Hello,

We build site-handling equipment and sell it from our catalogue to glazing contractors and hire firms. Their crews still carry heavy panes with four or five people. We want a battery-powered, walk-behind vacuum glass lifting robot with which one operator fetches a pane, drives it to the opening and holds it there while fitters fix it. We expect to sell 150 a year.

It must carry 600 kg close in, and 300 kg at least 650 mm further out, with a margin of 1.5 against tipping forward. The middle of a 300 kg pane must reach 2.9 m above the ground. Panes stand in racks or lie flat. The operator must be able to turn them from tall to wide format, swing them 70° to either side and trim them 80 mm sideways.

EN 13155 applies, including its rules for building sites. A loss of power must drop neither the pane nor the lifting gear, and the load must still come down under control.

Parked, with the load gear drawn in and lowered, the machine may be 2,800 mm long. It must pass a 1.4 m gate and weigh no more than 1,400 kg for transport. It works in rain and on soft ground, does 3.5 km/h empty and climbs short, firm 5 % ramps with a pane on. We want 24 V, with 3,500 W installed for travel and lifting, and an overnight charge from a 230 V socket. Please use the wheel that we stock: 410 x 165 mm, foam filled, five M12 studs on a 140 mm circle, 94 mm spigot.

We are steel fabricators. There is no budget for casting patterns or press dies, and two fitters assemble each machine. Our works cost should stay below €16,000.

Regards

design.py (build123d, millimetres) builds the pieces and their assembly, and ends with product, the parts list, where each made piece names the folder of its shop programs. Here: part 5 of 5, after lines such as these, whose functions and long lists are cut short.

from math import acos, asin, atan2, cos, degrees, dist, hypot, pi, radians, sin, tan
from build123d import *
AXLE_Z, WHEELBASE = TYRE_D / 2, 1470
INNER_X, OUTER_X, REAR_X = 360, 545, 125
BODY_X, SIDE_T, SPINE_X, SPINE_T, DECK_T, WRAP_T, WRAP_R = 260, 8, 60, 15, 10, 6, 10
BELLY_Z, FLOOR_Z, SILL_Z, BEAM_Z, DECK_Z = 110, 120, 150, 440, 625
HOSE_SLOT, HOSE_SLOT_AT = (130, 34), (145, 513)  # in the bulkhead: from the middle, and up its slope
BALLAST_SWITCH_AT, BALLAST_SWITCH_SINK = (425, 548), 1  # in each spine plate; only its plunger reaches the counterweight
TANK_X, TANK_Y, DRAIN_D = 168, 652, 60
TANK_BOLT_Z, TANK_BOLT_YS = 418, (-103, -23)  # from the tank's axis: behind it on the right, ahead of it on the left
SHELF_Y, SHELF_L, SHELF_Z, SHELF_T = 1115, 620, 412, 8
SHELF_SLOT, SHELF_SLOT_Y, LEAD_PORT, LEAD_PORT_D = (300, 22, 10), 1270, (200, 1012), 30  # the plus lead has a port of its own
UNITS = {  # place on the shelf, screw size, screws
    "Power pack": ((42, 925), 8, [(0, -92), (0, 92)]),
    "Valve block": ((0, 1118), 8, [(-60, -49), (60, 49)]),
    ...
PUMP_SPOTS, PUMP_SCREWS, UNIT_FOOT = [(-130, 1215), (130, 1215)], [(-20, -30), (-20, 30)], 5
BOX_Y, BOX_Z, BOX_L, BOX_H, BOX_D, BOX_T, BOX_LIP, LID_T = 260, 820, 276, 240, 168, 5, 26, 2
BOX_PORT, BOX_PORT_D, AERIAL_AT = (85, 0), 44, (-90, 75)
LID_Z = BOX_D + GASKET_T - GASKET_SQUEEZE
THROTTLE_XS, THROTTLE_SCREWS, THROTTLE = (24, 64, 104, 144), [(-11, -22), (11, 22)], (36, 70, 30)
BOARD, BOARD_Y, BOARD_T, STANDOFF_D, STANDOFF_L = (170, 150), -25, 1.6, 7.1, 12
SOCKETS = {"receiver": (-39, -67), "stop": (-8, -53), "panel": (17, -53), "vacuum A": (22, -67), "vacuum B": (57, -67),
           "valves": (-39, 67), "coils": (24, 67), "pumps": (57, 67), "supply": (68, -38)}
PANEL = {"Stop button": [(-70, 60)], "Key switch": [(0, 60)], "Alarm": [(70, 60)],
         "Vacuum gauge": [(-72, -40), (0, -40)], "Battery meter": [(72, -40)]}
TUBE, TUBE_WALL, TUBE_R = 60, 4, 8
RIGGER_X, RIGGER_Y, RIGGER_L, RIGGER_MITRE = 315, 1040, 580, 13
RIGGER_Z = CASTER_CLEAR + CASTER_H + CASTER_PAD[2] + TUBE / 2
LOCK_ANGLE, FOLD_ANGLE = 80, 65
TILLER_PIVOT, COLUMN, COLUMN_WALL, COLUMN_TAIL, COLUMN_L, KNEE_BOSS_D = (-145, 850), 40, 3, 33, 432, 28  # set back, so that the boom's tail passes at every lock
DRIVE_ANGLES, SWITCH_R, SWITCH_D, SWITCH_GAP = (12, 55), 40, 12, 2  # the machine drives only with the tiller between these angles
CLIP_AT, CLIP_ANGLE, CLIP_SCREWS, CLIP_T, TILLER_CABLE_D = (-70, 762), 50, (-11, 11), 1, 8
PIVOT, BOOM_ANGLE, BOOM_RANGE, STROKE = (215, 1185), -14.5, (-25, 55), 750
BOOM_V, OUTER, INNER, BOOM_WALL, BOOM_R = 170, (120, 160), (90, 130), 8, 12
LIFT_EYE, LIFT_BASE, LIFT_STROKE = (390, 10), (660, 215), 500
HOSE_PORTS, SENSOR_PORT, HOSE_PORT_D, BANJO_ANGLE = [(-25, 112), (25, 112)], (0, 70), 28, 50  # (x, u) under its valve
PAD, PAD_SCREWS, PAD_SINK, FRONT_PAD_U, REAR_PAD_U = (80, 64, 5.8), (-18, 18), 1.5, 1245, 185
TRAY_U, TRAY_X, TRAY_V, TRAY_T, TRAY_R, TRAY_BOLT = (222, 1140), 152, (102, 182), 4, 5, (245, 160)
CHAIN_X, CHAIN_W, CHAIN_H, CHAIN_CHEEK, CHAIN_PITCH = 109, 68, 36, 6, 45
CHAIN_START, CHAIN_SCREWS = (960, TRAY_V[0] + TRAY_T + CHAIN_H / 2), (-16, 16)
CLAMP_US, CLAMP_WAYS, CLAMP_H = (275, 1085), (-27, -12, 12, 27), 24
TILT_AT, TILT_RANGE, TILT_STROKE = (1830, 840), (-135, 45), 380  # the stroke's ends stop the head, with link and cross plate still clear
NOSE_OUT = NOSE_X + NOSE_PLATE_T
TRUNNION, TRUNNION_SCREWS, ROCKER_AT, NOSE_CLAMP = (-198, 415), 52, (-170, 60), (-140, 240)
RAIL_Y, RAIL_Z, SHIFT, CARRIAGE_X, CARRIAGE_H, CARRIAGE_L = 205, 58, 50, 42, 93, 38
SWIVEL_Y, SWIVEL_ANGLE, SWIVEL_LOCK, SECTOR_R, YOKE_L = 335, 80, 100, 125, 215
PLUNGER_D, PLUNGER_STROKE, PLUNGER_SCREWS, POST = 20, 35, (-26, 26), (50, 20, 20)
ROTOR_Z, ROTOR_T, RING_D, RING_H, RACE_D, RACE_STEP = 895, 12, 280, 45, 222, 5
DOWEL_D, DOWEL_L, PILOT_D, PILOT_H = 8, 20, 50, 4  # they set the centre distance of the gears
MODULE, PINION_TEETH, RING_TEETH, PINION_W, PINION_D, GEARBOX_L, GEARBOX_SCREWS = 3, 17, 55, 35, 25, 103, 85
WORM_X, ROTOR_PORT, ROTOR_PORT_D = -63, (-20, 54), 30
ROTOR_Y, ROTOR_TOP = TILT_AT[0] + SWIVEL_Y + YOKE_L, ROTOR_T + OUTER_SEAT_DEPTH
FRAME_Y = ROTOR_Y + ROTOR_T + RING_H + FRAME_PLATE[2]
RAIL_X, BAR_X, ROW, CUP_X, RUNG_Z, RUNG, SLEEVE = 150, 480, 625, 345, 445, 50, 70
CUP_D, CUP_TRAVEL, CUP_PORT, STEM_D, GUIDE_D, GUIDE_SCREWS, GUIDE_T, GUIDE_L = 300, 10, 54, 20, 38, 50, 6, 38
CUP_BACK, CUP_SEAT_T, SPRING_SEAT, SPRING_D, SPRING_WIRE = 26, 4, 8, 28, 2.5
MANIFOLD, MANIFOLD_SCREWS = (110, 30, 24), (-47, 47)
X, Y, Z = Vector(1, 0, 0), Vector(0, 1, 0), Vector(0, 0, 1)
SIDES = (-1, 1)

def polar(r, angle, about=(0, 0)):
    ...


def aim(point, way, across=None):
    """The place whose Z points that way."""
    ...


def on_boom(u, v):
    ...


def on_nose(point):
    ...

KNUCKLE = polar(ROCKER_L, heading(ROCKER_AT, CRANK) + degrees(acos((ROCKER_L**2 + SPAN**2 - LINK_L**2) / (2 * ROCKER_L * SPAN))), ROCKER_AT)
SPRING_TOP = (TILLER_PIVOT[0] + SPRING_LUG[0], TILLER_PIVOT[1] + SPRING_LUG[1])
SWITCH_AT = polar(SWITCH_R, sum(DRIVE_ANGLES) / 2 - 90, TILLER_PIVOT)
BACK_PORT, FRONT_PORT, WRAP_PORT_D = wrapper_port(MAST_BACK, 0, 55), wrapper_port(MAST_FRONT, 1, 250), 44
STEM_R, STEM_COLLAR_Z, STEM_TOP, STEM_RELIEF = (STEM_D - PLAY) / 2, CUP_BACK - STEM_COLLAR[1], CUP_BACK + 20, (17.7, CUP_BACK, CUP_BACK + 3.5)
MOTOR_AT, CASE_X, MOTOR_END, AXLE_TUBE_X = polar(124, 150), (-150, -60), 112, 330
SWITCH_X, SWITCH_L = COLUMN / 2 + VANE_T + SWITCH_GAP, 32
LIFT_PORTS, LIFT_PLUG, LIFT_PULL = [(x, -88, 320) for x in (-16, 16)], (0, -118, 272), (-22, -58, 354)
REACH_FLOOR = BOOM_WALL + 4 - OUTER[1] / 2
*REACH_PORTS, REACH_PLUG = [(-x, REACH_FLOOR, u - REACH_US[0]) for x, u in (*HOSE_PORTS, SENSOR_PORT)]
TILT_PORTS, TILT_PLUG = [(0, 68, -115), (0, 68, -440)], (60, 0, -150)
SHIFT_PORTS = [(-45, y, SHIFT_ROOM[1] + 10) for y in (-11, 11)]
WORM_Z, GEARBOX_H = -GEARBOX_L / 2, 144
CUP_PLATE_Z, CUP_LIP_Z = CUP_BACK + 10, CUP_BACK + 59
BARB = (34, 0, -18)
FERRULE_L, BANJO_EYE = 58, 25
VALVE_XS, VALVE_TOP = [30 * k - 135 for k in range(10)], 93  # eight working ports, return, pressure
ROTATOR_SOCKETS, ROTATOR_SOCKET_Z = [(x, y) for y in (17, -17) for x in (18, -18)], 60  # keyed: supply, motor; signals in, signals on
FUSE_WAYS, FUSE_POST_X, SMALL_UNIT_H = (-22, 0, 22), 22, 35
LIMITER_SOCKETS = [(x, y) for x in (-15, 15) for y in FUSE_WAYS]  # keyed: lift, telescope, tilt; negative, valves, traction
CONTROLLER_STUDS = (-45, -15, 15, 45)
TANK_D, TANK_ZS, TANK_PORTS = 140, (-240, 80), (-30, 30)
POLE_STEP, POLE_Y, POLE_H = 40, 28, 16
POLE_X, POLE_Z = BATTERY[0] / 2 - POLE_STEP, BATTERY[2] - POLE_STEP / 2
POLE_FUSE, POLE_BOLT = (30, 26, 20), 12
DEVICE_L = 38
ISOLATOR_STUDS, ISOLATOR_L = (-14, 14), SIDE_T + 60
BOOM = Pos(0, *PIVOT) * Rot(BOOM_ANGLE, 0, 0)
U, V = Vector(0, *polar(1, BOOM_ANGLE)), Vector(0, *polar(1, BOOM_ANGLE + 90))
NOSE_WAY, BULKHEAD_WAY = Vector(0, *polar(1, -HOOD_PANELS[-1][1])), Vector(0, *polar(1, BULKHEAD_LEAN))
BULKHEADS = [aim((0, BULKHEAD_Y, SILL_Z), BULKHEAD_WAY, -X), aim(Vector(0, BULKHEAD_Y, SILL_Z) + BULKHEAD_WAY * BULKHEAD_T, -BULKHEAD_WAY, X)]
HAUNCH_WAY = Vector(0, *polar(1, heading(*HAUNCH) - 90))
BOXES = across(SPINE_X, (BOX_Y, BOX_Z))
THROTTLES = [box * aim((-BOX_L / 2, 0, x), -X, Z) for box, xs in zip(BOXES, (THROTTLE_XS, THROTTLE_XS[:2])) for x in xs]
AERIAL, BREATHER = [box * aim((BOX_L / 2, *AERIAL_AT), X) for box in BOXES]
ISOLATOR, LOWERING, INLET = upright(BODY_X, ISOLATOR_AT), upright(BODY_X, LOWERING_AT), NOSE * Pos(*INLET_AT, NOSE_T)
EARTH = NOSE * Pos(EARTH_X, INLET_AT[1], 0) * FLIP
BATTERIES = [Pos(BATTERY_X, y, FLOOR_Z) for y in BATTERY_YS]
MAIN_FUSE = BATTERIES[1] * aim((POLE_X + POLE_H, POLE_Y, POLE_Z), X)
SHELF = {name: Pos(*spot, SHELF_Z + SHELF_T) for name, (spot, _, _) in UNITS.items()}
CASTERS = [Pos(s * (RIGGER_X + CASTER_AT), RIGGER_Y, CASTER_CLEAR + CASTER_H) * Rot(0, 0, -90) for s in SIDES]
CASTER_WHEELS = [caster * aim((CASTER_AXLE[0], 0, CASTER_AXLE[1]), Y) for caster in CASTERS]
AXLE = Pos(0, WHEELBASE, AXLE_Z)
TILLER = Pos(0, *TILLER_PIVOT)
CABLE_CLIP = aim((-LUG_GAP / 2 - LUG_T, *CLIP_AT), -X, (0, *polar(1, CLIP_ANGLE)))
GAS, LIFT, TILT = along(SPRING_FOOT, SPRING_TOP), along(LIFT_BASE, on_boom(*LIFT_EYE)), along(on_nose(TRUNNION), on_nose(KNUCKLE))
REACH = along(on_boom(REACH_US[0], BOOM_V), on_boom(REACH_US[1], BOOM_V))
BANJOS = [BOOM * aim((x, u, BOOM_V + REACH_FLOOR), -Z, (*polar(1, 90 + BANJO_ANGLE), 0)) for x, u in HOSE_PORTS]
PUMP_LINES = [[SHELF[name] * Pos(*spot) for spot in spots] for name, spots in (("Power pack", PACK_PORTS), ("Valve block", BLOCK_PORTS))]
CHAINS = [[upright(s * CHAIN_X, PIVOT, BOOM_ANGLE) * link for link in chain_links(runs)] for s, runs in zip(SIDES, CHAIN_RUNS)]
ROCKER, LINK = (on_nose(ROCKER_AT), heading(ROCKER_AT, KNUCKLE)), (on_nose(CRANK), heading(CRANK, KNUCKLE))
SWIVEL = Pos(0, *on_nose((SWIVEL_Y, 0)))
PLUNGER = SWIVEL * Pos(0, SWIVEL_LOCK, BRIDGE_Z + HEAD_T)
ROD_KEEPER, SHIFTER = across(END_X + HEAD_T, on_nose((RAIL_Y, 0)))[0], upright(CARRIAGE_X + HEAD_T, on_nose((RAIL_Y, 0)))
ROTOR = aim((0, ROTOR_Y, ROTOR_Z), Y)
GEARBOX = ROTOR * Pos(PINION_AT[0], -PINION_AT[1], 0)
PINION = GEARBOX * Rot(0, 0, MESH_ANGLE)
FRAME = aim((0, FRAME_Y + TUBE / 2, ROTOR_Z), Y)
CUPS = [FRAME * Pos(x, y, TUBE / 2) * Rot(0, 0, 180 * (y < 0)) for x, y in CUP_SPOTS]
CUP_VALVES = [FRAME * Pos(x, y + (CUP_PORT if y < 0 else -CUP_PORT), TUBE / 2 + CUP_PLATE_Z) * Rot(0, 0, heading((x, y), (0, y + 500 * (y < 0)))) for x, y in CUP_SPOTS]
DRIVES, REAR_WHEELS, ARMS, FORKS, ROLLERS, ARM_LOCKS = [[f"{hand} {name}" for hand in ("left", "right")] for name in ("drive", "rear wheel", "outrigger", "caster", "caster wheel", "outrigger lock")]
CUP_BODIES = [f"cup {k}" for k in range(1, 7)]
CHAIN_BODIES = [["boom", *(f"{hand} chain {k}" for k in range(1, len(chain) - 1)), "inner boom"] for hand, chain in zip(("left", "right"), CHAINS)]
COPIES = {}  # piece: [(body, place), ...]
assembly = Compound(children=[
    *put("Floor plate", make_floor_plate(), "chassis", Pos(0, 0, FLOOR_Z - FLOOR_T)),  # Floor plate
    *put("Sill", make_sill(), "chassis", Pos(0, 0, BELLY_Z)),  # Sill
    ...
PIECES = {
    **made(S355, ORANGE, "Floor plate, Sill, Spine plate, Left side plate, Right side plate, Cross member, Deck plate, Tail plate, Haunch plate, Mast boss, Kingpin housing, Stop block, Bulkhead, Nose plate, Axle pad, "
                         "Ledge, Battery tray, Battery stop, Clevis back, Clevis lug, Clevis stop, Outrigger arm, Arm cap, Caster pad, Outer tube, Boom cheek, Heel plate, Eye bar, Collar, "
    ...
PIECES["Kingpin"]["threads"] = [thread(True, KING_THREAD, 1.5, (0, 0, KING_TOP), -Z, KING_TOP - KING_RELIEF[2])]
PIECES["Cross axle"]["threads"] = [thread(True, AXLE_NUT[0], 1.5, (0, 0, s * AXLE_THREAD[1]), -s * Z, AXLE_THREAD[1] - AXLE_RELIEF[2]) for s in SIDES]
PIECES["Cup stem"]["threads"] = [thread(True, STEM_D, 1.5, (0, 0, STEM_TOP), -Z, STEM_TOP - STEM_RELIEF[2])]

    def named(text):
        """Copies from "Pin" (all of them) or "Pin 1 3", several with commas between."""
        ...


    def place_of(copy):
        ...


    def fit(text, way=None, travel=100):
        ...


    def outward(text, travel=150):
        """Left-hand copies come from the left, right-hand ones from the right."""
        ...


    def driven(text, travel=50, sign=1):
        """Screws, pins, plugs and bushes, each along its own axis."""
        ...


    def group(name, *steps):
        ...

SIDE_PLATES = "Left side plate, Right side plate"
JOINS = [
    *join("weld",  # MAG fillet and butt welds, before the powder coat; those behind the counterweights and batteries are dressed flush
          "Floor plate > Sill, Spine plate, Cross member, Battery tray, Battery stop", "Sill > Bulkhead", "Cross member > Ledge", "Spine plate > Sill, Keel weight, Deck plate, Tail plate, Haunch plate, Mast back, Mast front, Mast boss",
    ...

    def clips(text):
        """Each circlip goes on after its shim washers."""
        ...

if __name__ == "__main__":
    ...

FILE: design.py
    def hub(k, out):
        return [group(f"hub {k}", fit(f"Rear hub {k}"), fit(f"Inner hub cup {k}, Inner hub cone {k}", -out, 40), fit(f"Hub seal {k}", -out, 20),
                      fit(f"Outer hub cup {k}, Outer hub cone {k}", out, 40)), fit(f"@hub {k}", out, 120)]

    def spacer(k, out):
        return group(f"spacer {k}", fit(f"Spacer tube {k}"), fit(f"Inner flange {k}", -out, 20), fit(f"Outer flange {k}", out, 30))

    def outrigger(k, out):
        return [group(f"arm {k}", fit(f"Outrigger arm {k}"), fit(f"Arm boss {k}", Z, 70), fit(f"Arm cap {k}", out, 20), fit(f"Caster pad {k}", -Z, 20),
                      fit(f"Caster stem {k}, Caster fork {k}, Caster wheel {k}", -Z, 30)), fit(f"@arm {k}", out, 150)]

    def mast_box(k, out):
        return [group(f"box {k}", fit(f"Mast box {k}"), *driven(f"Box end {2 * k - 1}", 10, 1), *driven(f"Box end {2 * k}", 10, -1), *(driven("Standoff", 20, -1) if k == 1 else [])), fit(f"@box {k}", out)]

    def stem(k):
        return [group(f"stem {k}", fit(f"Cup stem {k}"), fit(f"Cup spring {k}", -Y, 70), fit(f"Stem guide {k}", -Y, 70), fit(f"Stem washer {k}", -Y, 10), fit(f"Stem screw {k}", -Y, 25)),
                fit(f"@stem {k}", Y, 70)]

    INNER_BOOM = "Inner tube, Pad stop, Packer, Nose cheek, Tilt boss, Chain bracket, Flanged bush 3 4, Pad shim 5 6 7 8, Rear pad, Rear pad screw, Reach rod, Front reach pin, Reach shims 2, Reach clip 2"
    ORDER = [
        # the chassis weldment
        fit("Floor plate"), fit("Sill", -Y), fit("Spine plate 1", Z), fit("Keel weight", X), fit("Spine plate 2", Z), fit("Haunch plate", -HAUNCH_WAY, 30), fit("Deck plate 1", -Y, 330), fit("Deck plate 2", -Y, 330), fit("Kingpin housing", Z, 220),
        fit("Tail plate", -Y), fit("Mast boss", X, 150), fit("Mast back", -Y + Z * 0.2, 150), fit("Mast front", Y + Z, 150), fit("Stop block 1", Z),
        fit("Battery tray", Z), fit("Battery stop", Z), *outward(SIDE_PLATES), fit("Bulkhead", Y), fit("Axle pad", Z, 500), fit("Cross member", Z, 520), fit("Ledge", Z, 300), fit("Nose plate", NOSE_WAY),
        *outward("Clevis back"), *outward("Clevis lug 1 3"), *outward("Clevis lug 2 4"), *outward("Clevis stop"),
        # steering and wheels
        *driven("Flanged bush 1 2"), fit("Taper cup 1, Taper cone 1", -Z, 40), fit("Taper cup 2, Taper cone 2", Z, 40), fit("Kingpin seal 1", -Z, 20), fit("Kingpin seal 2", Z, 20),
        group("kingpin", fit("Kingpin"), fit("Cross axle", X, 220)), fit("@kingpin", -Z, 260), fit("Seal ring", Z, 60), fit("Kingpin key", X, 20),
        group("tiller bracket", fit("Tiller foot"), fit("Tiller cheek, Switch cheek", Z), fit("Tiller stop", X)), fit("@tiller bracket", Z, 60), fit("Kingpin nut", Z, 30),
        *hub(1, -X), *hub(2, X), *driven("Axle nut"), *driven("Hub cap"),
        fit("Transaxle, Traction motor, Traction brake, Half shaft", -Z, 300), *driven("Saddle bolt"),
        fit("Tyre 1, Rim 1", -X, 150), fit("Tyre 2, Rim 2", X, 150), spacer(1, -X), fit("@spacer 1", -X), spacer(2, X), fit("@spacer 2", X), *driven("Wheel nut", 20),
        fit("Tyre 3, Rim 3, Tyre 5, Rim 5", -X, 150), fit("Tyre 4, Rim 4, Tyre 6, Rim 6", X, 150), *driven("Wheel bolt"),
        group("tiller", fit("Tiller column"), fit("Knee boss", X, 70), fit("Spring lug", -Y, 20), fit("Switch vane", X, 20), fit("Tiller head, Head cover, Head band, Head key, Belly button, Throttle", Z, 70), *driven("Head screw"),
              fit("Gas spring barrel, Gas spring rod", -Y, 50), *driven("Spring top screw"), *driven("Spring nut 2")),
        fit("@tiller", -Y, 160), fit("Spring sleeve", -Y, 50), *driven("Spring foot screw", 110), *driven("Spring nut 1"), *driven("Tiller switch, Cable clip", 25), *driven("Clip screw", 20),
        # counterweights and outriggers go on before the boom
        *driven("Ballast switch", 30), *outward("Counterweight", 220), *driven("Weight washer"), *driven("Weight bolt", 240),
        *outrigger(1, -X), *outrigger(2, X), *driven("Hinge pin", 100), *clips("Hinge clip"), *driven("Lock pin", 100),
        # under the hood
        fit("Lift barrel, Lift rod", Z, 200), *driven("Base pin", 135), *clips("Base clip"), fit("Hose grommet", BULKHEAD_WAY, 20), *driven("Mast grommet", 20),
        fit("Vacuum tank", Z, 500), *driven("Tank bolt"), *driven("Charging inlet"), *driven("Panel nut 8", 40),
        *driven("Earth terminal", 10), *driven("Earth screw", 20),
        group("shelf", fit("Shelf"), *driven("Shelf grommet, Lead grommet", 20)), fit("@shelf", Z, 260), *driven("Shelf screw"),
        *driven("Clamp rod", 470), fit("Battery", X, 470), *driven("Battery clamp"), *driven("Clamp nut", 30), *driven("Pole fuse", 80),
        fit("Power pack, Pump motor, Oil tank", Z, 260), fit("Valve block, Main contactor, Rotator controller, Fuse box, Load limiter, Traction controller, Charger, Vacuum pump", Z, 260), *driven("Pack screw"), *driven("Unit screw"),
        *driven("Isolator", 55, -1), *driven("Panel nut 7", 40), *driven("Lowering knob"), *driven("Panel nut 11", 40),
        # the boxes
        *mast_box(1, -X), *mast_box(2, X), *driven("Box screw"), *driven("Box grommet", 30), *driven("Aerial, Breather"), *driven("Panel nut 9", 40), *driven("Panel nut 10", 40),
        *driven("Driver board", 180), *driven("Board screw"), {"put": ["Receiver-1"], "path": [[0, -40, 0], [-150, 0, 0]]}, {"put": named("Vacuum valve"), "path": [[0, -40, 0], [150, 0, 0]]},
        *driven("Wall screw", 20), fit("Throttle valve, Valve knob", -Y, 30), *driven("Valve screw", 40), *driven("Hose end", 12),
        # the boom
        group("inner boom", fit("Inner tube"), *driven("Pad stop", 20), *outward("Packer"), *outward("Nose cheek"), fit("Tilt boss", X, 160), *outward("Chain bracket"), *driven("Flanged bush 3 4"),
              *driven("Pad shim 5 6 7 8"), *driven("Rear pad"), *driven("Rear pad screw"), fit("Reach barrel, Reach rod", -U, 1320), *driven("Front reach pin", 160), *clips("Reach clip 2")),
        *[group(f"pad {k}", fit(f"Front pad {k}"), *driven(f"Pad insert {2 * k - 1} {2 * k}", 10)) for k in range(1, 5)],
        group("boom", fit("Outer tube"), *outward("Boom cheek"), fit("End cap", -U), fit("Eye bar", X, 160), *outward("Heel plate"), fit("Collar", U, 40), fit("Left tray", -X), fit("Right tray", X),
              fit("Tray sleeve", V), *driven("Tray bolt", 100),
              fit("@inner boom", U, 1300), *driven("Rear reach pin", 190), *clips("Reach clip 1"), *driven("Banjo end", 30),
              *[{**step, "aside": {copy: list(U * 150) for copy in named(INNER_BOOM)}}
                for step in (fit("Pad shim 1 2 3 4", U, 100), *(fit(f"@pad {k}", U, 100) for k in range(1, 5)), *driven("Pad keeper", 20), *driven("Pad keeper screw", 30))], *driven("Front pad screw")),
        fit("@boom", Z, 250), fit("Fork shims", -U, 200), *driven("Boom pin", 200), *driven("Lift pin", 170),
        *driven("Hose clamp"), *driven("Hose clamp screw, Tray clamp screw"), *driven("Tray clamp nut", 100),
        *[{"put": [link], "in_place": "opened"} for link in named("Chain end 1 3, Chain link, Chain end 2 4")],  # each link is opened and clipped shut round the hoses
        *driven("Chain root screw"), *driven("Chain tip screw"),
        # tilt linkage and head
        group("rocker", fit("Rocker boss"), *outward("Rocker arm", 40), *driven("Rocker bush")), fit("@rocker", Y + Z, 350), *driven("Rocker pin", 170),
        fit("Tilt barrel, Tilt rod", Z, 150), *driven("Trunnion pin"), *driven("Trunnion screw"),
        group("link", fit("Link tie"), *outward("Link plate", 40), *driven("Plain bush")),
        group("carriage", fit("Carriage lug"), fit("Stop block 2", Z, 30), fit("Carriage cheek", Z, 30), fit("Rod sleeve", -Y, 80), fit("Index lug", Z, 30), *driven("Flanged bush 5 6 7 8")),
        group("head", fit("Cross plate"), fit("Crank lug", -Y, 30), fit("Head ear", -Y, 30), fit("End plate, Barrel plate", Y, 30), fit("@carriage", Y), *driven("Shift rod", 290),
              fit("Rod keeper", Y, 90), fit("Shift barrel, Shift piston", X, 280), *driven("Shift screw")),
        fit("@head", Y, 300), *driven("Tilt pin", 200), *driven("Tilt pin screw"), fit("@link", Y + Z, 150), *driven("Crank pin", 130), *driven("Rod pin", 120), *clips("Link clip"), *driven("Set screw", 25),
        group("pinion", fit("Pinion shaft"), fit("Pinion key", PINION.x_axis.direction, 20)),
        group("rotator", fit("Rotator plate"), fit("Upper yoke, Lower yoke", -Y, 30), fit("Swivel boss", Z, 190), fit("Lock post", Z, 30), fit("Lock bridge", Z, 30),
              *driven("Flanged bush 9 10"), *driven("Rotator grommet", 20), *driven("Race dowel 1 2", 20),
              {"put": named("Rotator gearbox, Rotator motor, Rotator output"), "path": [[0, -PILOT_H - 1, 0], [-250, 0, 0]]}, *driven("Gearbox screw"),
              fit("@pinion", Y, 130), *driven("Pinion washer", 20), *driven("Pinion screw", 30), fit("Outer race, Inner race", Y, 60), *driven("Outer race screw")),
        *driven("Grease nipple 10 11", 15), fit("@rotator", Y, 200), *driven("Swivel pin", 240), fit("Plunger body, Plunger bolt", Z, 60), *driven("Plunger screw", 30),
        *[{"put": [copy], "from": list(place_of(copy).x_axis.direction), "travel": 12} for copy in named("Keeper")], *driven("Keeper screw"), *driven("Grease nipple 1 2 3 4 5 6 7 8 9", 15),
        # frame and cups
        group("frame", fit("Frame rail 1"), fit("Frame rung", X, 30), fit("Frame rail 2", X, 30), fit("Frame plate", -Y, 30), *outward("Middle arm"), fit("Bar sleeve 1 2", Z, 30),
              fit("Bar sleeve 3 4", -Z, 30), fit("End bar", X, 700), *driven("Cup seat, Frame grommet", 20), *driven("Tube plug"), *driven("Manifold", 30), *driven("Manifold screw"), *driven("Race dowel 3 4", 20, -1)),
        fit("@frame", Y), *driven("Inner race screw"), *[step for k in range(1, 7) for step in stem(k)], *driven("Guide screw"),
        *[step for k in range(1, 7) for step in (group(f"cup {k}", fit(f"Cup plate {k}, Cup pad {k}"), fit(f"Cup valve {k}", -Y, 15)), fit(f"@cup {k}", Y, 60))],
        # covers
        group("hood", fit("Hood top"), fit("Hood crown", Y, 20), fit("Hood slope", Y, 20), fit("Hood nose", Y, 20)),
        {"put": ["@hood"], "path": [[0, 0, 4], [0, 20, 60], [0, 240, 0]]}, fit("Battery hatch", X, 8), *driven("Hood screw"),
        group("panel", fit("Panel lid"), *driven("Stop button, Key switch, Alarm, Vacuum gauge, Battery meter"), *driven("Panel nut 1 2 3 4 5 6", 40)),
        *driven("Lid gasket", 20), fit("@panel", X, 200), fit("Plain lid", -X, 200), *driven("Lid screw"), fit("Remote", X, 30),
    ]

    # ------------------------------------------------------------ how it moves

    def joint(kind, name, on, at, axis, span=None, moves=None, **words):
        return {"name": name, "type": kind, "on": on, "moves": moves or name, "at": list(at), "axis": list(axis), **({"range": list(span)} if span else {}), **words}

    def stop(name, at, a, b):
        return {"joint": name, "at": at, "between": [a, b]}

    def drive(name, by, rated, peak, speed, **words):
        return {"joint": name, "by": named(by), "rated": rated, "peak": peak, "speed": speed, "brake": True, **words}

    JOINTS = [
        *[joint("hinge", name, "chassis", AXLE.position, -X) for name in DRIVES],
        joint("hinge", "steering", "chassis", (0, 0, DECK_Z), Z, (-LOCK_ANGLE, LOCK_ANGLE), holds_by="hand"),
        *[joint("hinge", name, "steering", (s * REAR_X, 0, AXLE_Z), -X) for name, s in zip(REAR_WHEELS, SIDES)],
        joint("hinge", "tiller", "steering", TILLER.position, X, (0, FOLD_ANGLE), holds_by="hand"),
        joint("hinge", "gas spring", "steering", GAS.position, X),
        joint("slide", "gas spring rod", "gas spring", GAS.position, GAS.z_axis.direction),
        *[joint("slide", name, "chassis", place_of(f"Lock pin-{k}").position, Z, (0, 90), loose=True) for k, name in enumerate(ARM_LOCKS, 1)],
        *[joint("hinge", name, "chassis", (s * RIGGER_X, RIGGER_Y, RIGGER_Z), -s * Z, (0, 90), after={lock: 90}, holds_by=[f"Lock pin-{k}", f"Outrigger arm-{k}"])
          for k, (name, lock, s) in enumerate(zip(ARMS, ARM_LOCKS, SIDES), 1)],
        *[joint("hinge", name, arm, caster.position, Z) for name, arm, caster in zip(FORKS, ARMS, CASTERS)],
        *[joint("hinge", name, fork, wheel.position, -X) for name, fork, wheel in zip(ROLLERS, FORKS, CASTER_WHEELS)],
        joint("hinge", "lift", "chassis", BOOM.position, X, [a - BOOM_ANGLE for a in BOOM_RANGE], "boom"),
        joint("hinge", "lift barrel", "chassis", LIFT.position, X),
        joint("slide", "lift rod", "lift barrel", LIFT.position, LIFT.z_axis.direction),
        joint("slide", "telescope", "boom", (0, *on_boom(FRONT_PAD_U, BOOM_V)), U, (0, STROKE), "inner boom"),
        *[joint("hinge", bodies[1], "boom", chain[1].position, X) for bodies, chain in zip(CHAIN_BODIES, CHAINS)],
        *[joint("hinge", name, before, link.position, X, (-25, 25), limp=True) for bodies, chain in zip(CHAIN_BODIES, CHAINS) for before, name, link in zip(bodies[1:], bodies[2:-1], chain[2:])],

        joint("hinge", "tilt", "inner boom", (0, *TILT_AT), X, TILT_RANGE, "head", after={"lift": 45}),
        joint("hinge", "rocker", "inner boom", (0, *ROCKER[0]), X),
        joint("hinge", "link", "head", (0, *LINK[0]), X),
        joint("hinge", "tilt barrel", "inner boom", TILT.position, X),
        joint("slide", "tilt rod", "tilt barrel", TILT.position, TILT.z_axis.direction),
        joint("slide", "side shift", "head", (0, *on_nose((RAIL_Y, 0))), X, (-SHIFT, SHIFT), "carriage"),
        joint("slide", "swivel lock", "yoke", PLUNGER.position, Z, (0, PLUNGER_STROKE), holds_by="hand"),  # its own spring shoots it home
        joint("hinge", "swivel", "carriage", SWIVEL.position, Z, (-SWIVEL_ANGLE, SWIVEL_ANGLE), "yoke", after={"swivel lock": PLUNGER_STROKE}, holds_by=["Plunger bolt-1", "Index lug-1"]),
        joint("hinge", "rotation", "yoke", ROTOR.position, Y, (-180, 180), "frame"),  # the gearbox's end switches stop it there, before the vacuum tubes wind up
        joint("hinge", "pinion", "yoke", PINION.position, Y),
        *[joint("slide", name, "frame", cup.position, -Y, (0, CUP_TRAVEL), holds_by="load") for name, cup in zip(CUP_BODIES, CUPS)],
    ]
    BODIES = {"chassis": []}
    for name, copies in COPIES.items():
        for k, (body, _) in enumerate(copies, 1):
            BODIES.setdefault(body, []).append(f"{name}-{k}")

    # ------------------------------------------------------------ hoses, tubes and cables: under covers

    def spot(body, point, way):
        return [[body, list(Vector(point)), list(Vector(way).normalized())]]

    def run(body, r, *corners):
        """Straight from corner to corner, bent at radius r or as wide as there is room."""
        points = [Vector(c) for c in corners]
        legs = [b - a for a, b in zip(points, points[1:])]
        halves = [0, *(tan(radians(a.get_angle(b)) / 2) for a, b in zip(legs, legs[1:])), 0]
        out = spot(body, points[0], legs[0])
        for k in range(1, len(legs)):
            reach = halves[k] * min(r, *(legs[i].length / (halves[i] + halves[i + 1] + 1e-9) for i in (k - 1, k)))
            out += spot(body, points[k] - legs[k - 1].normalized() * reach, legs[k - 1]) + spot(body, points[k] + legs[k].normalized() * reach, legs[k])
        return out + spot(body, points[-1], legs[-1])

    def cable(d, *runs, finish="black rubber"):
        points = [p for part in runs for p in part]
        return {"d": d, "finish": finish, "through": [p for p, before in zip(points, [None, *points]) if not before or dist(p[1], before[1]) > 1]}

    def at(place, *points):
        return [(place * Pos(*point)).position for point in points]

    def boom_at(x, *points):
        return [Vector(x, *on_boom(*point)) for point in points]

    UNIT_Z, HOSE_Z, OVER_Z, HOSE_D, HOSE_R = SHELF_Z + SHELF_T, 668, 642, 14, 46
    PORT_Y, VALVE_Y, HOSE_Y = BOX_Y + BOX_PORT[0], UNITS["Valve block"][0][1] - 22, BOX_Y - BOX_L / 2 - THROTTLE[2] / 2
    THROTTLE_X = [place.position.X for place in THROTTLES]
    FERRULE_ZS = [BOX_Z + s * (THROTTLE[1] / 2 + FERRULE_L) for s in SIDES]
    VACUUM_FACE, RECEIVER_FACE = BOX_L / 2 - BOX_T - 30, BOX_L / 2 - BOX_T - 34
    MANIFOLD_Y = RUNG_Z + (RUNG + MANIFOLD[2]) / 2
    LANES = (-20, -7, 7, 20)  # side by side in a drag chain

    def valve_port(k):
        return [(VALVE_XS[k], VALVE_Y, HOSE_Z), (VALVE_XS[k], VALVE_Y, UNIT_Z + VALVE_TOP)]

    def feed_hose(k, port):
        """From a throttle valve, along the counterweight and through the bulkhead to the valve block."""
        x, slot = THROTTLE_X[k], at(BULKHEADS[0], (*HOSE_SLOT_AT, 4))[0]
        inside = x * 0.75 + (37 if x > 0 else -37)
        return cable(HOSE_D, run("chassis", 65, (x, HOSE_Y, FERRULE_ZS[0]), (x, HOSE_Y, DECK_Z + 10), (inside, slot.Y - 50, slot.Z - 10), (inside, slot.Y + 100, HOSE_Z),
                                 (inside, 780, HOSE_Z), (VALVE_XS[port], 980, HOSE_Z), *valve_port(port)))

    def along_boom(hand, lane):
        """Under the tray, round its front end and through the drag chain."""
        x, floor = SIDES[hand] * CHAIN_X, TRAY_V[0] - CLAMP_H / 2
        under = run("boom", 42, *boom_at(x + CLAMP_WAYS[lane], (CLAMP_US[0] - 25, floor), (1230, floor), (1230, floor + 86), (1130, floor + 86)),
                    *boom_at(x + LANES[lane], (1020, CHAIN_START[1]), CHAIN_START))
        return under + [point for body, link in zip(CHAIN_BODIES[hand], CHAINS[hand]) for point in spot(body, at(link, (CHAIN_PITCH / 2, 0, LANES[lane]))[0], link.x_axis.direction)]

    def past_chain(hand, lane):
        return at(CHAINS[hand][-1], (CHAIN_PITCH, 0, LANES[lane]), (CHAIN_PITCH + 75, 0, LANES[lane]))

    def nose_clamp(hand, way):
        y, z = on_nose(NOSE_CLAMP)
        return [(SIDES[hand] * (NOSE_OUT + CLAMP_H / 2), y + along, z + CLAMP_WAYS[way]) for along in (-55, 36)]

    def nose_at(x, *points):
        return [Vector(x, *on_nose(point)) for point in points]

    def down_the_nose(hand, lane, way, x, y, z):
        """Out of the drag chain, through the nose's clamp and down beside the tilt pin."""
        return run("inner boom", 45, *past_chain(hand, lane), *nose_clamp(hand, way), *nose_at(x, (y, NOSE_CLAMP[1] + CLAMP_WAYS[way]), (y, z)))

    def round_the_head(hand, lane, way, x, end_x):
        """Sags through the tilt axis and arches over the swivel axis, so that neither pulls on it."""
        s = SIDES[hand]
        return (down_the_nose(hand, lane, way, x, -60, 60) + run("head", 45, *nose_at(x, (60, 60), (60, 170), (125, 242)))
                + spot("carriage", nose_at(end_x, (SWIVEL_Y, 200))[0], (-s * 0.9, 0.4, -0.6)))

    def rise(k):
        return spot("chassis", (THROTTLE_X[k], HOSE_Y, FERRULE_ZS[1]), Z)

    def reach_hose(k, x, port):
        """Arches over the heel plate and goes across under the boom to its banjo."""
        u, v = 178 + 28 * port, BOOM_V + REACH_FLOOR - BANJO_EYE
        return cable(HOSE_D, rise(k), spot("chassis", ((THROTTLE_X[k] + x) / 2, 98, 1095), (0.12, -0.15, 1)), spot("boom", (x, 185, 1266), (0, 1, 0.6)),
                     run("boom", 60, (x, 262, 1292), *boom_at(x, (u, 170), (u, v)), *at(BANJOS[port], (FERRULE_L + 25 + 30 * port, 0, BANJO_EYE), (FERRULE_L, 0, BANJO_EYE))))

    def pump_hose(a, b):
        ends = [at(end, (0, 0, FERRULE_L))[0] for end in (a, b)]
        return cable(HOSE_D, run("chassis", 55, ends[0], *[(end.X, end.Y, ends[1].Z + 58) for end in ends], ends[1]))

    def heel_arch(k, x):
        return rise(k) + spot("chassis", ((THROTTLE_X[k] + x) / 2, 128, 1070), (0, 0.25, 1)) + spot("boom", (x, 290, 1256), (0, 1, 0.2))

    def shift_hose(k, lane, port):
        """Through the tilt axis, across under the head, and in a loop behind the barrel, which moves with the carriage."""
        end, x, low = at(SHIFTER, SHIFT_PORTS[port])[0], -118 - 14 * port, TILT_AT[1] - 140 - 14 * port
        under = TILT_AT[0] + RAIL_Y
        return cable(12, heel_arch(k, -CHAIN_X - 16 - 14 * port), along_boom(0, lane), down_the_nose(0, lane, port, x, -30, 70),
                     run("head", 45, *nose_at(x, (5, -70)), (x, TILT_AT[0] + 60, low), (x, under, low), (end.X, under, low), (end.X, under - 55, low)), spot("carriage", end, Y))

    def tilt_hose(k, lane, port):
        start, bend = past_chain(1, lane)
        side, end = at(TILT, *[(x, TILT_PORTS[port][1] - 9, TILT_PORTS[port][2]) for x in (-70 - 16 * port, -9.5)])
        return cable(12, heel_arch(k, CHAIN_X + 16 + 14 * port), along_boom(1, lane), run("inner boom", 45, start, bend, (start.X, 1660, bend.Z), (start.X, 1660, 1180)),
                     run("tilt barrel", 45, *at(TILT, (-110 - 16 * port, 35, -10), (-70 - 16 * port, 59, -60)), side, end))

    def mast_to_boom(hand, k):
        """Up inside the mast, out of its front port and in a slack loop to the tray."""
        s, port = SIDES[hand], Rot(0, 0, 90) * FRONT_PORT
        x, (a, b) = s * (106, 115, 118, 127, 133)[k], ((10, 0), (0, 0), (-10, 0), (-5, 10), (-5, -10))[k]
        inside, outside = at(port, (a, b, -62), (a, b, 50))
        loop = spot("chassis", (x, 265, 1122), (0, -1, 0.2)) + spot("boom", (x, 262, 1232), (0, 1, 0.1))
        return [(inside.X, inside.Y, 880), inside, outside, (s * 112, outside.Y, outside.Z), (s * 112, outside.Y - 45, outside.Z + 50)], loop

    def trunk(side, k, y=PORT_Y, x=None):
        """Down inside the mast, over the keel weight, past the lift cylinder and up behind the shelf."""
        x, z = side * (30 - 9 * k) if x is None else x, 515 - 16 * k
        return [(x, y, z), (x, 535, z), (side * 72, 585, z), (side * 72, 745 + 11 * k, z), (side * 72, 745 + 11 * k, OVER_Z)]

    def up_the_mast(d, k, slot, *start):
        """From the shelf, up inside the mast and out to the boom's left side."""
        (up, loop), back = mast_to_boom(0, slot), trunk(-1, k)[::-1]
        return run("chassis", 3.3 * d, *start, *back, (*back[-1][:2], 720), *up) + loop

    def board_lead(d, name, k, side, *onward):
        """From a plug on the driver board, through the left box's port, down the mast and over the shelf."""
        (x, y), (a, b) = SOCKETS[name], polar(12, 45 + 90 * k)
        inside = -12 + 9 * k
        return cable(d, run("chassis", 3.3 * d, *at(BOXES[0], (BOARD_Y + x, y, PLUG_Z), (BOARD_Y + x, y, 135), (BOX_PORT[0] + a, b, 135)),
                            (inside, PORT_Y + a, BOX_Z - b), *trunk(side, k, PORT_Y + a, inside), *onward))

    def panel_lead(d, k, name, pin, *onward):
        """From a plug on the driver board across the mast into the right box."""
        (x, y), (a, b) = SOCKETS[name], polar(4.8, 72 * k)
        return cable(d, run("chassis", 3.4 * d, *at(BOXES[0], (BOARD_Y + x + 7.6 * pin, y, PLUG_Z), (BOARD_Y + x + 7.6 * pin, y, 80), (BOX_PORT[0] + a, b, 80)),
                            *at(BOXES[1], (BOX_PORT[0] + a, -b, 22 + 5 * k), *onward)))

    def receiver_lead(d, name, over):
        x, y = SOCKETS[name]
        return lead(d, *at(BOXES[0], (BOARD_Y + x, y, PLUG_Z), (BOARD_Y + x, y, over), (40, -40, over), (RECEIVER_FACE, -40, over)))

    def device(name, k=0, low=60):
        return [(*PANEL[name][k], z) for z in (low, LID_Z + LID_T - DEVICE_L)]

    def vacuum_valve_tube(s, k, y):
        """From a vacuum valve back to the right box's port and into the mast."""
        a, b = polar(12, 45 + 90 * k)
        return [*at(BOXES[1], (VACUUM_FACE, y, 95), (20, y, 95), (20, b, 38), (BOX_PORT[0] + a, b, 38)), (s * 20, PORT_Y + a, BOX_Z + b)]

    def coil(place, hand, quarters):
        """Wound round a frame tube that lies along Z."""
        points = [place * Rot(0, 0, 90 * k * hand) * Pos(COIL_R, 0, COIL_PITCH * k / 4) for k in quarters]
        return [p for point in points for p in spot("frame", point.position, point.y_axis.direction * hand + point.z_axis.direction * COIL_PITCH / (2 * pi * COIL_R))]

    def cup_tube(k):
        """Each circuit feeds a triangle of cups: the corners of one side and the middle of the other."""
        s, row, valve = SIDES[k % 2], k // 2, CUP_VALVES[k]
        end = SIDES[(s < 0) == (row == 1)]
        far = end == 1 - row  # from the manifold at the frame's other end
        x, y = s * (32, 16)[far], end * MANIFOLD_Y
        onward, start, way, hand, quarters = (
            ([(s * 122, y - 80, 42), (s * 122, -RUNG_Z - 44, 46)] * far + [(s * 140, -RUNG_Z - 44, 46)] * (not far), (s * RAIL_X, -RUNG_Z - 45, 0), -Y, -s, range(17)),
            ([(s * 140, y - 80 * end, 56), (s * 140, 90, 56), (s * 212, 90, 50), (s * 212, 30, 50)], (s * 215, 0, 0), s * X, s, range(9)),
            ([(s * 160, y + 80, 42), (s * 160, RUNG_Z, 42)] * far + [(s * 200, ROW - COIL_R - 50, 56), (s * 200, ROW - COIL_R - 2, 56), (s * 200, ROW - COIL_R - 2, 27)], (s * 198, ROW, 0), s * X, s, range(1, 13)))[row]
        return cable(8, run("frame", 27, *at(FRAME, (x, y, MANIFOLD[1] / 2), (x, y, 46), *onward)), coil(FRAME * aim(start, way, Z), hand, quarters),
                     spot(CUP_BODIES[k], at(valve, BARB)[0], -valve.x_axis.direction), finish=TUBE_FINISH)

    def vacuum_circuit(hand):
        s, (x, y) = SIDES[hand], PUMP_SPOTS[hand]
        tank_z = TANK_BOLT_Z + TANK_ZS[1] + 30
        supply, out = vacuum_valve_tube(s, 3 - 2 * hand, s * 26), vacuum_valve_tube(s, 2 - 2 * hand, s * 64)
        up, loop = mast_to_boom(1, hand)
        across_x, port = ROTOR_PORT[0] + s * 5, ROTOR_Z + ROTOR_PORT[1]
        way = [(RAIL_X + 8, -190, 50), (RAIL_X + 8, -380, 50)] * (not hand)
        return [cable(8, run("chassis", 30, (x + 45, y, UNIT_Z + 106), (x + 45, y, OVER_Z), (s * 150, 1100, OVER_Z), (s * TANK_X, TANK_Y + 30, OVER_Z), (s * TANK_X, TANK_Y + 30, tank_z)), finish=TUBE_FINISH),
                cable(8, run("chassis", 27, *supply, (*supply[-1][:2], 532), (s * 20, 525, 532), (s * 120, 545, 532), (s * 120, 545, 595), (s * TANK_X, TANK_Y - 30, 595), (s * TANK_X, TANK_Y - 30, tank_z)), finish=TUBE_FINISH),
                cable(4, run("chassis", 20, *at(BOXES[1], (VACUUM_FACE, s * 64, 55), (45, s * 64, 55), *device("Vacuum gauge", hand, 55))), finish=TUBE_FINISH),
                cable(8, run("chassis", 27, *out, (*out[-1][:2], 872), (up[0][0], up[0][1], 935), *up[1:]), loop, along_boom(1, hand), round_the_head(1, hand, 2 + hand, 108 + 10 * hand, 2 + 10 * hand),
                      run("yoke", 40, (across_x - 25, ROTOR_Y - 165, port + 45), (across_x - 22, ROTOR_Y - 70, port + 15), (across_x, ROTOR_Y - 22, port + 2), (across_x, ROTOR_Y + ROTOR_TOP - 2, port - 3)),
                      run("frame", 27, *at(FRAME, (s * 5, 3, -30), (s * 5, 16, 4), (s * 5, 16, 50), *way, (0, s * MANIFOLD_Y, 50), (0, s * MANIFOLD_Y, MANIFOLD[1] / 2))))]

    def stud(name, x, y, z):
        """A unit's terminal, and the point above it at which a cable turns down."""
        return lambda over: at(SHELF[name], (x, y, over - UNIT_Z), (x, y, z))

    def lead(d, *corners, finish="black rubber"):
        return cable(d, run("chassis", 3.3 * d, *corners), finish=finish)

    def inlet_pin(over, *offset):
        return at(INLET, (*offset, -DEVICE_L - over), (*offset, -DEVICE_L))

    PLUG_Z, COIL_R, COIL_PITCH, TUBE_FINISH, RED = STANDOFF_L + BOARD_T + 9, 46, 20, "#d9b48f plastic", "#b02020 plastic"
    POLES = [at(battery, (POLE_X + POLE_H - 6, s * POLE_Y, POLE_Z))[0] for battery in BATTERIES for s in SIDES]  # minus, plus, minus, plus
    ISOLATOR_IN, ISOLATOR_OUT = at(ISOLATOR, *[(x, 0, -ISOLATOR_L) for x in ISOLATOR_STUDS])
    UNDER_Z = POLES[0].Z
    FUSE_OUT = at(MAIN_FUSE, (POLE_FUSE[0] / 2, 0, POLE_FUSE[2] / 2))[0]
    MAIN_IN, MAIN_OUT = stud("Main contactor", -16, 0, 91), stud("Main contactor", 16, 0, 91)
    PUMP_PLUS, PUMP_MINUS = stud("Power pack", 150, -14, 204), stud("Power pack", 150, 14, 204)
    MOTOR_A, MOTOR_B, MINUS, PLUS = [stud("Traction controller", x, -35, 61) for x in CONTROLLER_STUDS]
    ROTATOR_IN, ROTATOR_OUT, *ROTATOR_SIGNALS = [stud("Rotator controller", *spot, ROTATOR_SOCKET_Z) for spot in ROTATOR_SOCKETS]
    WAYS_IN, WAYS_OUT = [[stud("Fuse box", s * FUSE_POST_X, y, SMALL_UNIT_H + 8) for y in FUSE_WAYS] for s in SIDES[::-1]]
    NEGATIVE, LIMITER = stud("Fuse box", 0, 0, SMALL_UNIT_H + 8), [stud("Load limiter", *spot, SMALL_UNIT_H + 8) for spot in LIMITER_SOCKETS]
    SIGNALS = [stud("Traction controller", x, 35, 61) for x in (-8, 0, 16, -16, 8)]
    MOTOR_POSTS = [AXLE.position + Vector(x, *MOTOR_AT) + (Z - Y).normalized() * 92 for x in (40, 80)]
    BRAKE_POST = AXLE.position + Vector(MOTOR_END + 19, *MOTOR_AT) + Z * 60
    TILT_START, TILT_BEND = past_chain(0, 2)
    ROTATOR_PLUG = at(GEARBOX * aim((WORM_X, GEARBOX_H / 2 + 10, WORM_Z), Y), (-50, 0, 40), (-50, 0, 95))
    TILLER_PORT = at(Rot(0, 0, 90) * BACK_PORT, (0, 0, 50), (0, 0, -60))

    # Rails. B+: two 12 V 120 Ah batteries in series, 200 A fuse on the plus pole, isolator; 35 mm2, and 25 mm2 on to each way of the fuse box.
    #   Drive rail, 24 V 200 A: B+ through the main contactor, to the traction controller (65 A, 150 A peak), the pump motor (110 A) and, through a 20 A fuse, the rotator controller (13 A).
    #   Board supply, 24 V 20 A: B+ through a 20 A fuse; it stays on at a stop. On the board it parts into four rails, each with a fuse of its own:
    #     Vacuum rails A and B, 5 A each: one pump (1.7 A), its valve's grip coil and its two switches.
    #     Alarm rail, 2 A, backed by a 9 V cell on the board: the buzzer.
    #     Stop rail, 10 A: through key switch, stop button and the receiver's stop relay, to the receiver's contacts, the nine valve coils (0.8 A each) and both contactor coils.
    #       The remote's stop, or a lost signal, opens that relay; the receiver itself is fed ahead of it (board J7), and has its aerial outside the box.
    # Traction motor: controller M1 and M2, 16 mm2. Its spring brake: the controller's brake output, 2 x 1 mm2. Throttle, belly button and drive key: the controller's signal socket, 7 x 0.5 mm2.
    # Tiller switch: the same socket, 3 x 0.34 mm2. With the tiller upright or right down, or its lead broken, the controller stops the drive and sets the brake.
    # Pump motor: its start contactor, whose coil the board pulls with any valve. Valve coils and flow regulator: board J3, 10 x 0.75 mm2.
    # Contactor coils, the rotator controller's direction and speed inputs and the traction controller's inhibit: board J4, 7 x 0.75 mm2.
    # Rotator motor: its controller, 2 x 2.5 mm2, with 5 x 0.5 mm2 for brake and end switches, through the left chain. Vacuum pumps: board J5, 2 x 1.5 mm2 each.
    # Key switch, stop button, meter and alarm: board J6. Receiver: board J2. Each vacuum valve with its switches: a plug of its own, J8 and J9, 8 x 0.5 mm2.
    # Ballast switches: both in series in the line from the receiver's grip contact to board J2, 2 x 0.34 mm2. With a counterweight off, or a lead broken, no grip command reaches the board.
    # Load limiter: fed from the valves' common; a lead to the sensors of each of the lift, telescope and tilt cylinders; its relays in the lines of their six coils; 4 x 0.5 mm2 to the controller's signal socket.
    # Charger: inlet, 3 x 1.5 mm2, with an earth wire to the chassis; then 2 x 2.5 mm2 through a 20 A fuse to the battery side of the isolator.
    # Vacuum, twice: pump, check valve, tank, latching valve, manifold, three cups. The valve stays as last pulsed, with or without power; released, it shuts the tank and vents the cups.
    #   The tank's switch runs the pump from -80 to -85 kPa. In grip and short of -75 kPa, the cups' switch opens: raising, extension, tilting up, rotation and travel are blocked, and the alarm sounds.
    #   In grip it also sounds, from its cell if need be, when a vacuum rail or the whole supply is lost. Lowering, retracting and tilting down stay free.
    #   At -75 kPa a cup holds 2.37 kN in shear: six hold 2.4 times the rated pane. One circuit's triangle is 115 off centre, and still holds it (2.25 kN on its lone cup), but twice only 315 kg:
    #   on a building site, EN 13155 has a heavier pane secured to the frame by a safety sling.
    CABLES = [
        # oil
        *[feed_hose(k, port) for k, port in enumerate((3, 2, 1, 0, 6, 7))],
        shift_hose(0, 1, 0), shift_hose(1, 0, 1), reach_hose(2, -156, 0), reach_hose(3, -174, 1), tilt_hose(4, 2, 0), tilt_hose(5, 3, 1),
        *[cable(HOSE_D, run("lift barrel", 1, *at(LIFT, port, Vector(port) - Y * 4)), spot("chassis", (-port[0], 780, 600), Z), run("chassis", HOSE_R, (-port[0], 780, 610), (-port[0], 780, HOSE_Z), *valve_port(k)))
          for k, port in zip((5, 4), LIFT_PORTS)],
        *[pump_hose(a, b) for a, b in zip(*PUMP_LINES)],
        # vacuum
        *vacuum_circuit(0), *vacuum_circuit(1), *[cup_tube(k) for k in range(6)],
        # power
        lead(11, POLES[1] + Y * 9, POLES[2] - Y * 9),  # the link, like both main leads, is bolted on at the hatch
        lead(11, FUSE_OUT, (*LEAD_PORT, UNDER_Z), (*LEAD_PORT, ISOLATOR_IN.Z), ISOLATOR_IN + X * 5, finish=RED),
        lead(11, ISOLATOR_OUT, (ISOLATOR_OUT.X, ISOLATOR_OUT.Y, 645), (105, 960, 650), *MAIN_IN(650), finish=RED),
        lead(11, *MAIN_OUT(670)[::-1], *PUMP_PLUS(670), finish=RED),
        lead(9, *MAIN_OUT(660)[::-1], (170, 1100, 655), *PLUS(610), finish=RED),
        lead(11, POLES[0] + X * 6, (236, POLES[0].Y, UNDER_Z), (236, 975, UNDER_Z - 20), (-110, 1150, UNDER_Z - 20), (-110, SHELF_SLOT_Y, UNDER_Z - 10), (-110, SHELF_SLOT_Y, 545), *MINUS(545)),
        lead(11, *MINUS(600)[::-1], (160, 1100, 665), *PUMP_MINUS(668)),
        *[lead(8, post, (x, SHELF_SLOT_Y, UNDER_Z), (x, SHELF_SLOT_Y, 530), *end(530)) for post, x, end in zip(MOTOR_POSTS, (-10, 14), (MOTOR_A, MOTOR_B))],
        lead(6, BRAKE_POST, BRAKE_POST + Z * 40, (112, SHELF_SLOT_Y, BRAKE_POST.Z + 40), (112, SHELF_SLOT_Y, 515), *SIGNALS[2](515)),
        lead(8, *inlet_pin(60, 0, 0)[::-1], (-112, 1470, 450), (-112, 1395, 450)),
        lead(5, (-30, 1335, 450), (10, 1335, 450), (10, 1335, 575), *WAYS_OUT[0](575), finish=RED),
        lead(9, *WAYS_IN[0](480)[::-1], ISOLATOR_IN + X * 3 - Z * 20, ISOLATOR_IN + X * 3, finish=RED),
        lead(5, (-30, 1355, 450), (10, 1355, 450), (10, 1355, 520), *MINUS(520)),
        lead(9, *PLUS(555)[::-1], *WAYS_IN[2](555), finish=RED), lead(5, *WAYS_OUT[2](565)[::-1], *ROTATOR_IN(565), finish=RED), lead(5, *MINUS(535)[::-1], *ROTATOR_IN(535)),
        lead(9, *MAIN_IN(625)[::-1], *WAYS_IN[1](625), finish=RED), lead(5, *MINUS(585)[::-1], *NEGATIVE(585)),
        lead(3, *inlet_pin(25, 0, 5)[::-1], *at(EARTH, (0, 7, 57), (0, 7, 2)), finish="#7fb21e plastic"),
        cable(10, up_the_mast(10, 4, 2, *ROTATOR_OUT(OVER_Z)[::-1], (-85, 1060, OVER_Z)), along_boom(0, 3), round_the_head(0, 3, 2, -150, -12),
              spot("yoke", (-20, ROTOR_Y - 160, 1010), (-1, 0.7, -0.3)), run("yoke", 40, (-125, ROTOR_Y - 85, 920), (-125, ROTATOR_PLUG[0].Y, 800), *ROTATOR_PLUG)),
        # control
        board_lead(8, "supply", 0, 1, *WAYS_OUT[1](OVER_Z)), lead(3, WAYS_OUT[1](500)[0], *NEGATIVE(500)),  # its minus core
        cable(5, run("lift barrel", 1, *at(LIFT, LIFT_PLUG, Vector(LIFT_PLUG) - Y * 4)), spot("chassis", (-30, 792, 560), Z), run("chassis", 20, (-30, 792, 570), (-30, 792, 634), (-200, 900, 634), *LIMITER[0](634))),
        cable(5, up_the_mast(5, 0, 4, *LIMITER[1](OVER_Z)[::-1], (-120, 1000, OVER_Z)),
              run("boom", 20, *boom_at(-118, (110, 50), (170, 50)), *boom_at(0, (170, 50), (SENSOR_PORT[1], 50)), *at(REACH, REACH_PLUG))),
        cable(5, up_the_mast(5, 2, 3, *LIMITER[2](OVER_Z)[::-1], (-105, 1030, OVER_Z)), along_boom(0, 2), run("inner boom", 45, TILT_START, TILT_BEND, (TILT_START.X, 1660, TILT_BEND.Z), (TILT_START.X, 1660, 1180)),
              run("tilt barrel", 20, *at(TILT, (110, 35, -10), (90, 0, -70), (90, *TILT_PLUG[1:]), TILT_PLUG))),
        lead(3, *NEGATIVE(605)[::-1], *LIMITER[3](605)), lead(6, *LIMITER[4](510)[::-1], (VALVE_XS[0] - 14, 1138, 510)), lead(5, *LIMITER[5](570)[::-1], *SIGNALS[3](570)),
        board_lead(10, "valves", 1, -1, (-160, 1060, OVER_Z), (-185, 1138, 530), (VALVE_XS[0] - 14, 1138, 530)),
        board_lead(8, "coils", 2, 1, (240, 790, OVER_Z), (240, 828, 470), (205, 828, 470)),
        board_lead(8, "pumps", 3, -1, (-190, 1070, OVER_Z), (-232, 1215, 560), (-232, 1215, 456), (-202, 1215, 456)),
        lead(6, (145, 828, 480), (100, 828, 480), (100, 828, 596), (100, 925, 596), (167, 925, 596)),
        lead(6, (167, 935, 596), (90, 935, 648), (90, 1140, 648), (90, 1170, 600), *ROTATOR_SIGNALS[0](600)),
        lead(4, *ROTATOR_SIGNALS[1](515)[::-1], (2, 1215, 515), (2, 1290, 515), (60, 1380, 510), *SIGNALS[0](510)),
        lead(6, (-202, 1225, 456), (-228, 1225, 456), (-228, 1255, 545), (45, 1255, 545), (45, 1255, 505), (85, 1215, 505), (85, 1215, 479)),
        receiver_lead(8, "receiver", 100), receiver_lead(6, "stop", 60),
        lead(4, *at(BOXES[0], (RECEIVER_FACE, 42, 60), (BOX_PORT[0], 42, 60), (BOX_PORT[0], 15, 60)), (-32, PORT_Y, BOX_Z - 15), (-32, 375, 770),
             (-32, 375, BALLAST_SWITCH_AT[1]), (-32, BALLAST_SWITCH_AT[0] - SWITCH_D / 2, BALLAST_SWITCH_AT[1])),
        lead(4, *[(s * (SPINE_X - BALLAST_SWITCH_SINK - SWITCH_L), *BALLAST_SWITCH_AT) for s in SIDES]),  # from one ballast switch to the other
        lead(3, *at(AERIAL, (0, 0, -DEVICE_L), (0, 0, -DEVICE_L - 25)), *at(BOXES[0], (RECEIVER_FACE - 25, -50, 80), (RECEIVER_FACE, -50, 80))),
        panel_lead(5, 0, "panel", -1, (0, 60, 22), device("Key switch")[1]), panel_lead(5, 1, "panel", 0, (60, 30, 27), (70, 60, 90), device("Alarm")[1]),
        panel_lead(5, 2, "panel", 1, (50, -20, 32), (60, -40, 80), (72, -40, 110), device("Battery meter")[1]),
        *[panel_lead(6, k, f"vacuum {name}", 0, (40, s * 45, 22 + 5 * k), (40, s * 45, 102), (VACUUM_FACE - 22, s * 45, 102)) for k, name, s in zip((3, 4), "AB", SIDES)],
        lead(5, *at(BOXES[1], *device("Key switch", 0, 95)[::-1], *device("Stop button", 0, 95))),
        cable(TILLER_CABLE_D, run("tiller", 30, *at(TILLER, (-26, 10, COLUMN_L), (-26, 10, 150), (-54, 6, 80), (-54, -8, 30))),
              run("steering", 27, (-54, -135, 820), *at(CABLE_CLIP, (0, -40, 4), (0, 20, 4)), (-45, 22, 749), (0, 22, 735), (0, 22, 712)), spot("chassis", (0, 120, 680), Y),
              run("chassis", 27, *TILLER_PORT, (-6, PORT_Y, TILLER_PORT[1].Z + 8), *trunk(1, 4), (60, 1000, OVER_Z + 10), (60, 1200, OVER_Z), (80, 1330, 560), *SIGNALS[1](560))),
        cable(4, run("steering", 20, (SWITCH_X + SWITCH_L - 5, SWITCH_AT[0] + SWITCH_D / 2, SWITCH_AT[1]), (50, 8, 812), (8, 8, 812), (8, 8, 760)), spot("chassis", (9, 120, 684), Y),
              run("chassis", 20, *[point + X * 9 for point in TILLER_PORT], (30, PORT_Y, TILLER_PORT[1].Z + 8), *trunk(1, 3, x=30), (62, 830, OVER_Z - 10), (60, 1200, OVER_Z - 12), (100, 1350, 580), *SIGNALS[4](580))),
        # lowering by hand: a Bowden cable from the knob on the right side to the lift cylinder's pull valve
        cable(5, run("lift barrel", 1, *at(LIFT, LIFT_PULL, Vector(LIFT_PULL) + Z * 4)), spot("chassis", (85, 720, 628), X), spot("chassis", at(LOWERING, (0, 0, -DEVICE_L))[0], X)),
    ]

    product = {
        "name": "Vacuum glazing robot, 600 kg",
        "yearly": 150,
        "pieces": PIECES,
        "bodies": BODIES,
        "joins": JOINS,
        "joints": JOINTS,

        "stops": [*[stop("steering", s * LOCK_ANGLE, "Tiller foot-1", "Stop block-1") for s in SIDES], *[stop("tiller", at, "Tiller column-1", f"Tiller stop-{k}") for k, at in enumerate((0, FOLD_ANGLE), 1)],
                  *[stop(name, at, f"Outrigger arm-{k}", f"{piece}-{k}") for k, name in enumerate(ARMS, 1) for at, piece in ((0, "Clevis back"), (90, "Clevis stop"))],
                  *[stop("telescope", at, "Reach rod-1", "Reach barrel-1") for at in (0, STROKE)], *[stop("side shift", s * SHIFT, "Shift piston-1", "Shift barrel-1") for s in SIDES],
                  *[stop("swivel", s * SWIVEL_ANGLE, "Lower yoke-1", "Stop block-2") for s in SIDES], *[stop("swivel lock", at, "Plunger bolt-1", "Plunger body-1") for at in (0, PLUNGER_STROKE)],
                  *[stop(name, at, f"{piece}-{k}", f"Stem guide-{k}") for k, name in enumerate(CUP_BODIES, 1) for at, piece in ((0, "Stem washer"), (CUP_TRAVEL, "Cup stem"))]],
        "loops": [{"between": ["lift rod", "boom"], "at": [0, *on_boom(*LIFT_EYE)], "axis": list(X)},
                  {"between": ["link", "rocker"], "at": [0, *on_nose(KNUCKLE)], "axis": list(X)},
                  {"between": ["tilt rod", "rocker"], "at": [0, *on_nose(KNUCKLE)], "axis": list(X)},
                  {"between": ["gas spring rod", "tiller"], "at": [0, *SPRING_TOP], "axis": list(X)},
                  *[{"between": bodies[-2:], "at": list(chain[-1].position), "axis": list(X)} for bodies, chain in zip(CHAIN_BODIES, CHAINS)]],
        "couples": [{"follows": "pinion", "drive": "rotation", "ratio": RING_TEETH / PINION_TEETH, "between": ["Pinion shaft-1", "Inner race-1"]}],
        "springs": [{"copy": f"Cup spring-{k}", "from": ["frame", list((cup * Pos(0, 0, -SPRING_SEAT)).position)], "to": [name, list((cup * Pos(0, 0, STEM_COLLAR_Z)).position)]}
                    for k, (name, cup) in enumerate(zip(CUP_BODIES, CUPS), 1)],
        "rolls": {"along": list(Y), "wheels": [[name, f"Tyre-{k}"] for k, name in zip((1, 2, 5, 6), DRIVES + REAR_WHEELS)]},
        # Its spring brake gives 2.4 kN at the tyres, or 1.1 m/s2 with the rated pane; within the load chart the rear wheels stay down to 2 m/s2.
        # The cylinders have 16 MPa, and 0.2 to 5 L/min as the remote's dial sets the flow regulator: at the slowest a pane comes down at 6 mm/s.
        # Their brake is a holding valve, or the side shift's closed centre
        # Telescope: its push is relieved at 8 MPa, 22.6 kN; fully out it buckles at 84 kN. Side shift: it pulls 23.6 kN against 10 kN of greased drag.
        # Lift, rated as drawn: 80 kN on a lever of 372; at the top the lever is 268, and gives 21 kN m where 600 kg ask 12.
        # Tilt, rated with the head 75 degrees down, where 600 kg ask most: 60 kN on a lever of 109.
        # Rotation: 0.3 to 10 degrees a second by the same dial, so that the corner of a 3 x 2 m pane creeps at 9 mm/s; its ramps of 1 s ask 220 N m of the rated pane.
        "drives": [*[drive(name, f"Transaxle, Half shaft {k}", 105, 250, 330) for k, name in enumerate(DRIVES, 1)],
                   drive("lift", "Lift barrel, Lift rod", 28000, 31000, 2.4), drive("telescope", "Reach barrel, Reach rod", 20000, 22600, 29),
                   drive("tilt", "Tilt barrel, Tilt rod", 6200, 8600, 7), drive("side shift", "Shift piston, Shift barrel", 22000, 31000, 10),
                   drive("rotation", "Rotator gearbox, Rotator output", 600, 800, 10)],
        # Load chart with the pane upright, at 1.5 against tipping and at every boom angle: 600 kg retracted, 300 kg extended.
        #   The boom level is the worst: 1060 kg m about the front axle against 600 x 1.16 m, and 870 against 300 x 1.91 m.
        # The load limiter works out load and reach from the three strokes and the lift's pressure, and from them the moment about the front axle.
        #   Past the chart it buzzes, stops travel, and cuts each move of lift, telescope and tilt that lengthens the reach; past 600 kg it also cuts raising.
        #   Retracting is never cut, nor lowering once the boom is in, so that a pane can always be put down. With a pane on, travel is held to 0.3 m/s.
        "tools": [{"on": "Frame plate-1", "at": [0, FRAME_Y + TUBE + CUP_LIP_Z, ROTOR_Z], "payload_kg": 600}],
        "carries": [{"on": named("Cup plate"), "newtons": 5890}],
        "cables": CABLES,
        "order": ORDER,
        "show": [{"move": {"roll": 400, "tiller": 35}, "seconds": 1.2}, {"move": {"lift": 40, "tilt": -40}, "seconds": 1.4},
                 {"move": {"telescope": 600, "rotation": 90}, "seconds": 1.4}, {"move": {"side shift": 50, "tilt": 40, "lift": 60}, "seconds": 1.2},
                 {"move": {"telescope": 200, "side shift": 0, "rotation": 0, "lift": 20, "tilt": -20, "steering": 45}, "seconds": 1.5}],
        "spec": {"grams": 1400000, "volts": 24, "watts": 3500, "size": [None, 2800, None]},
    }
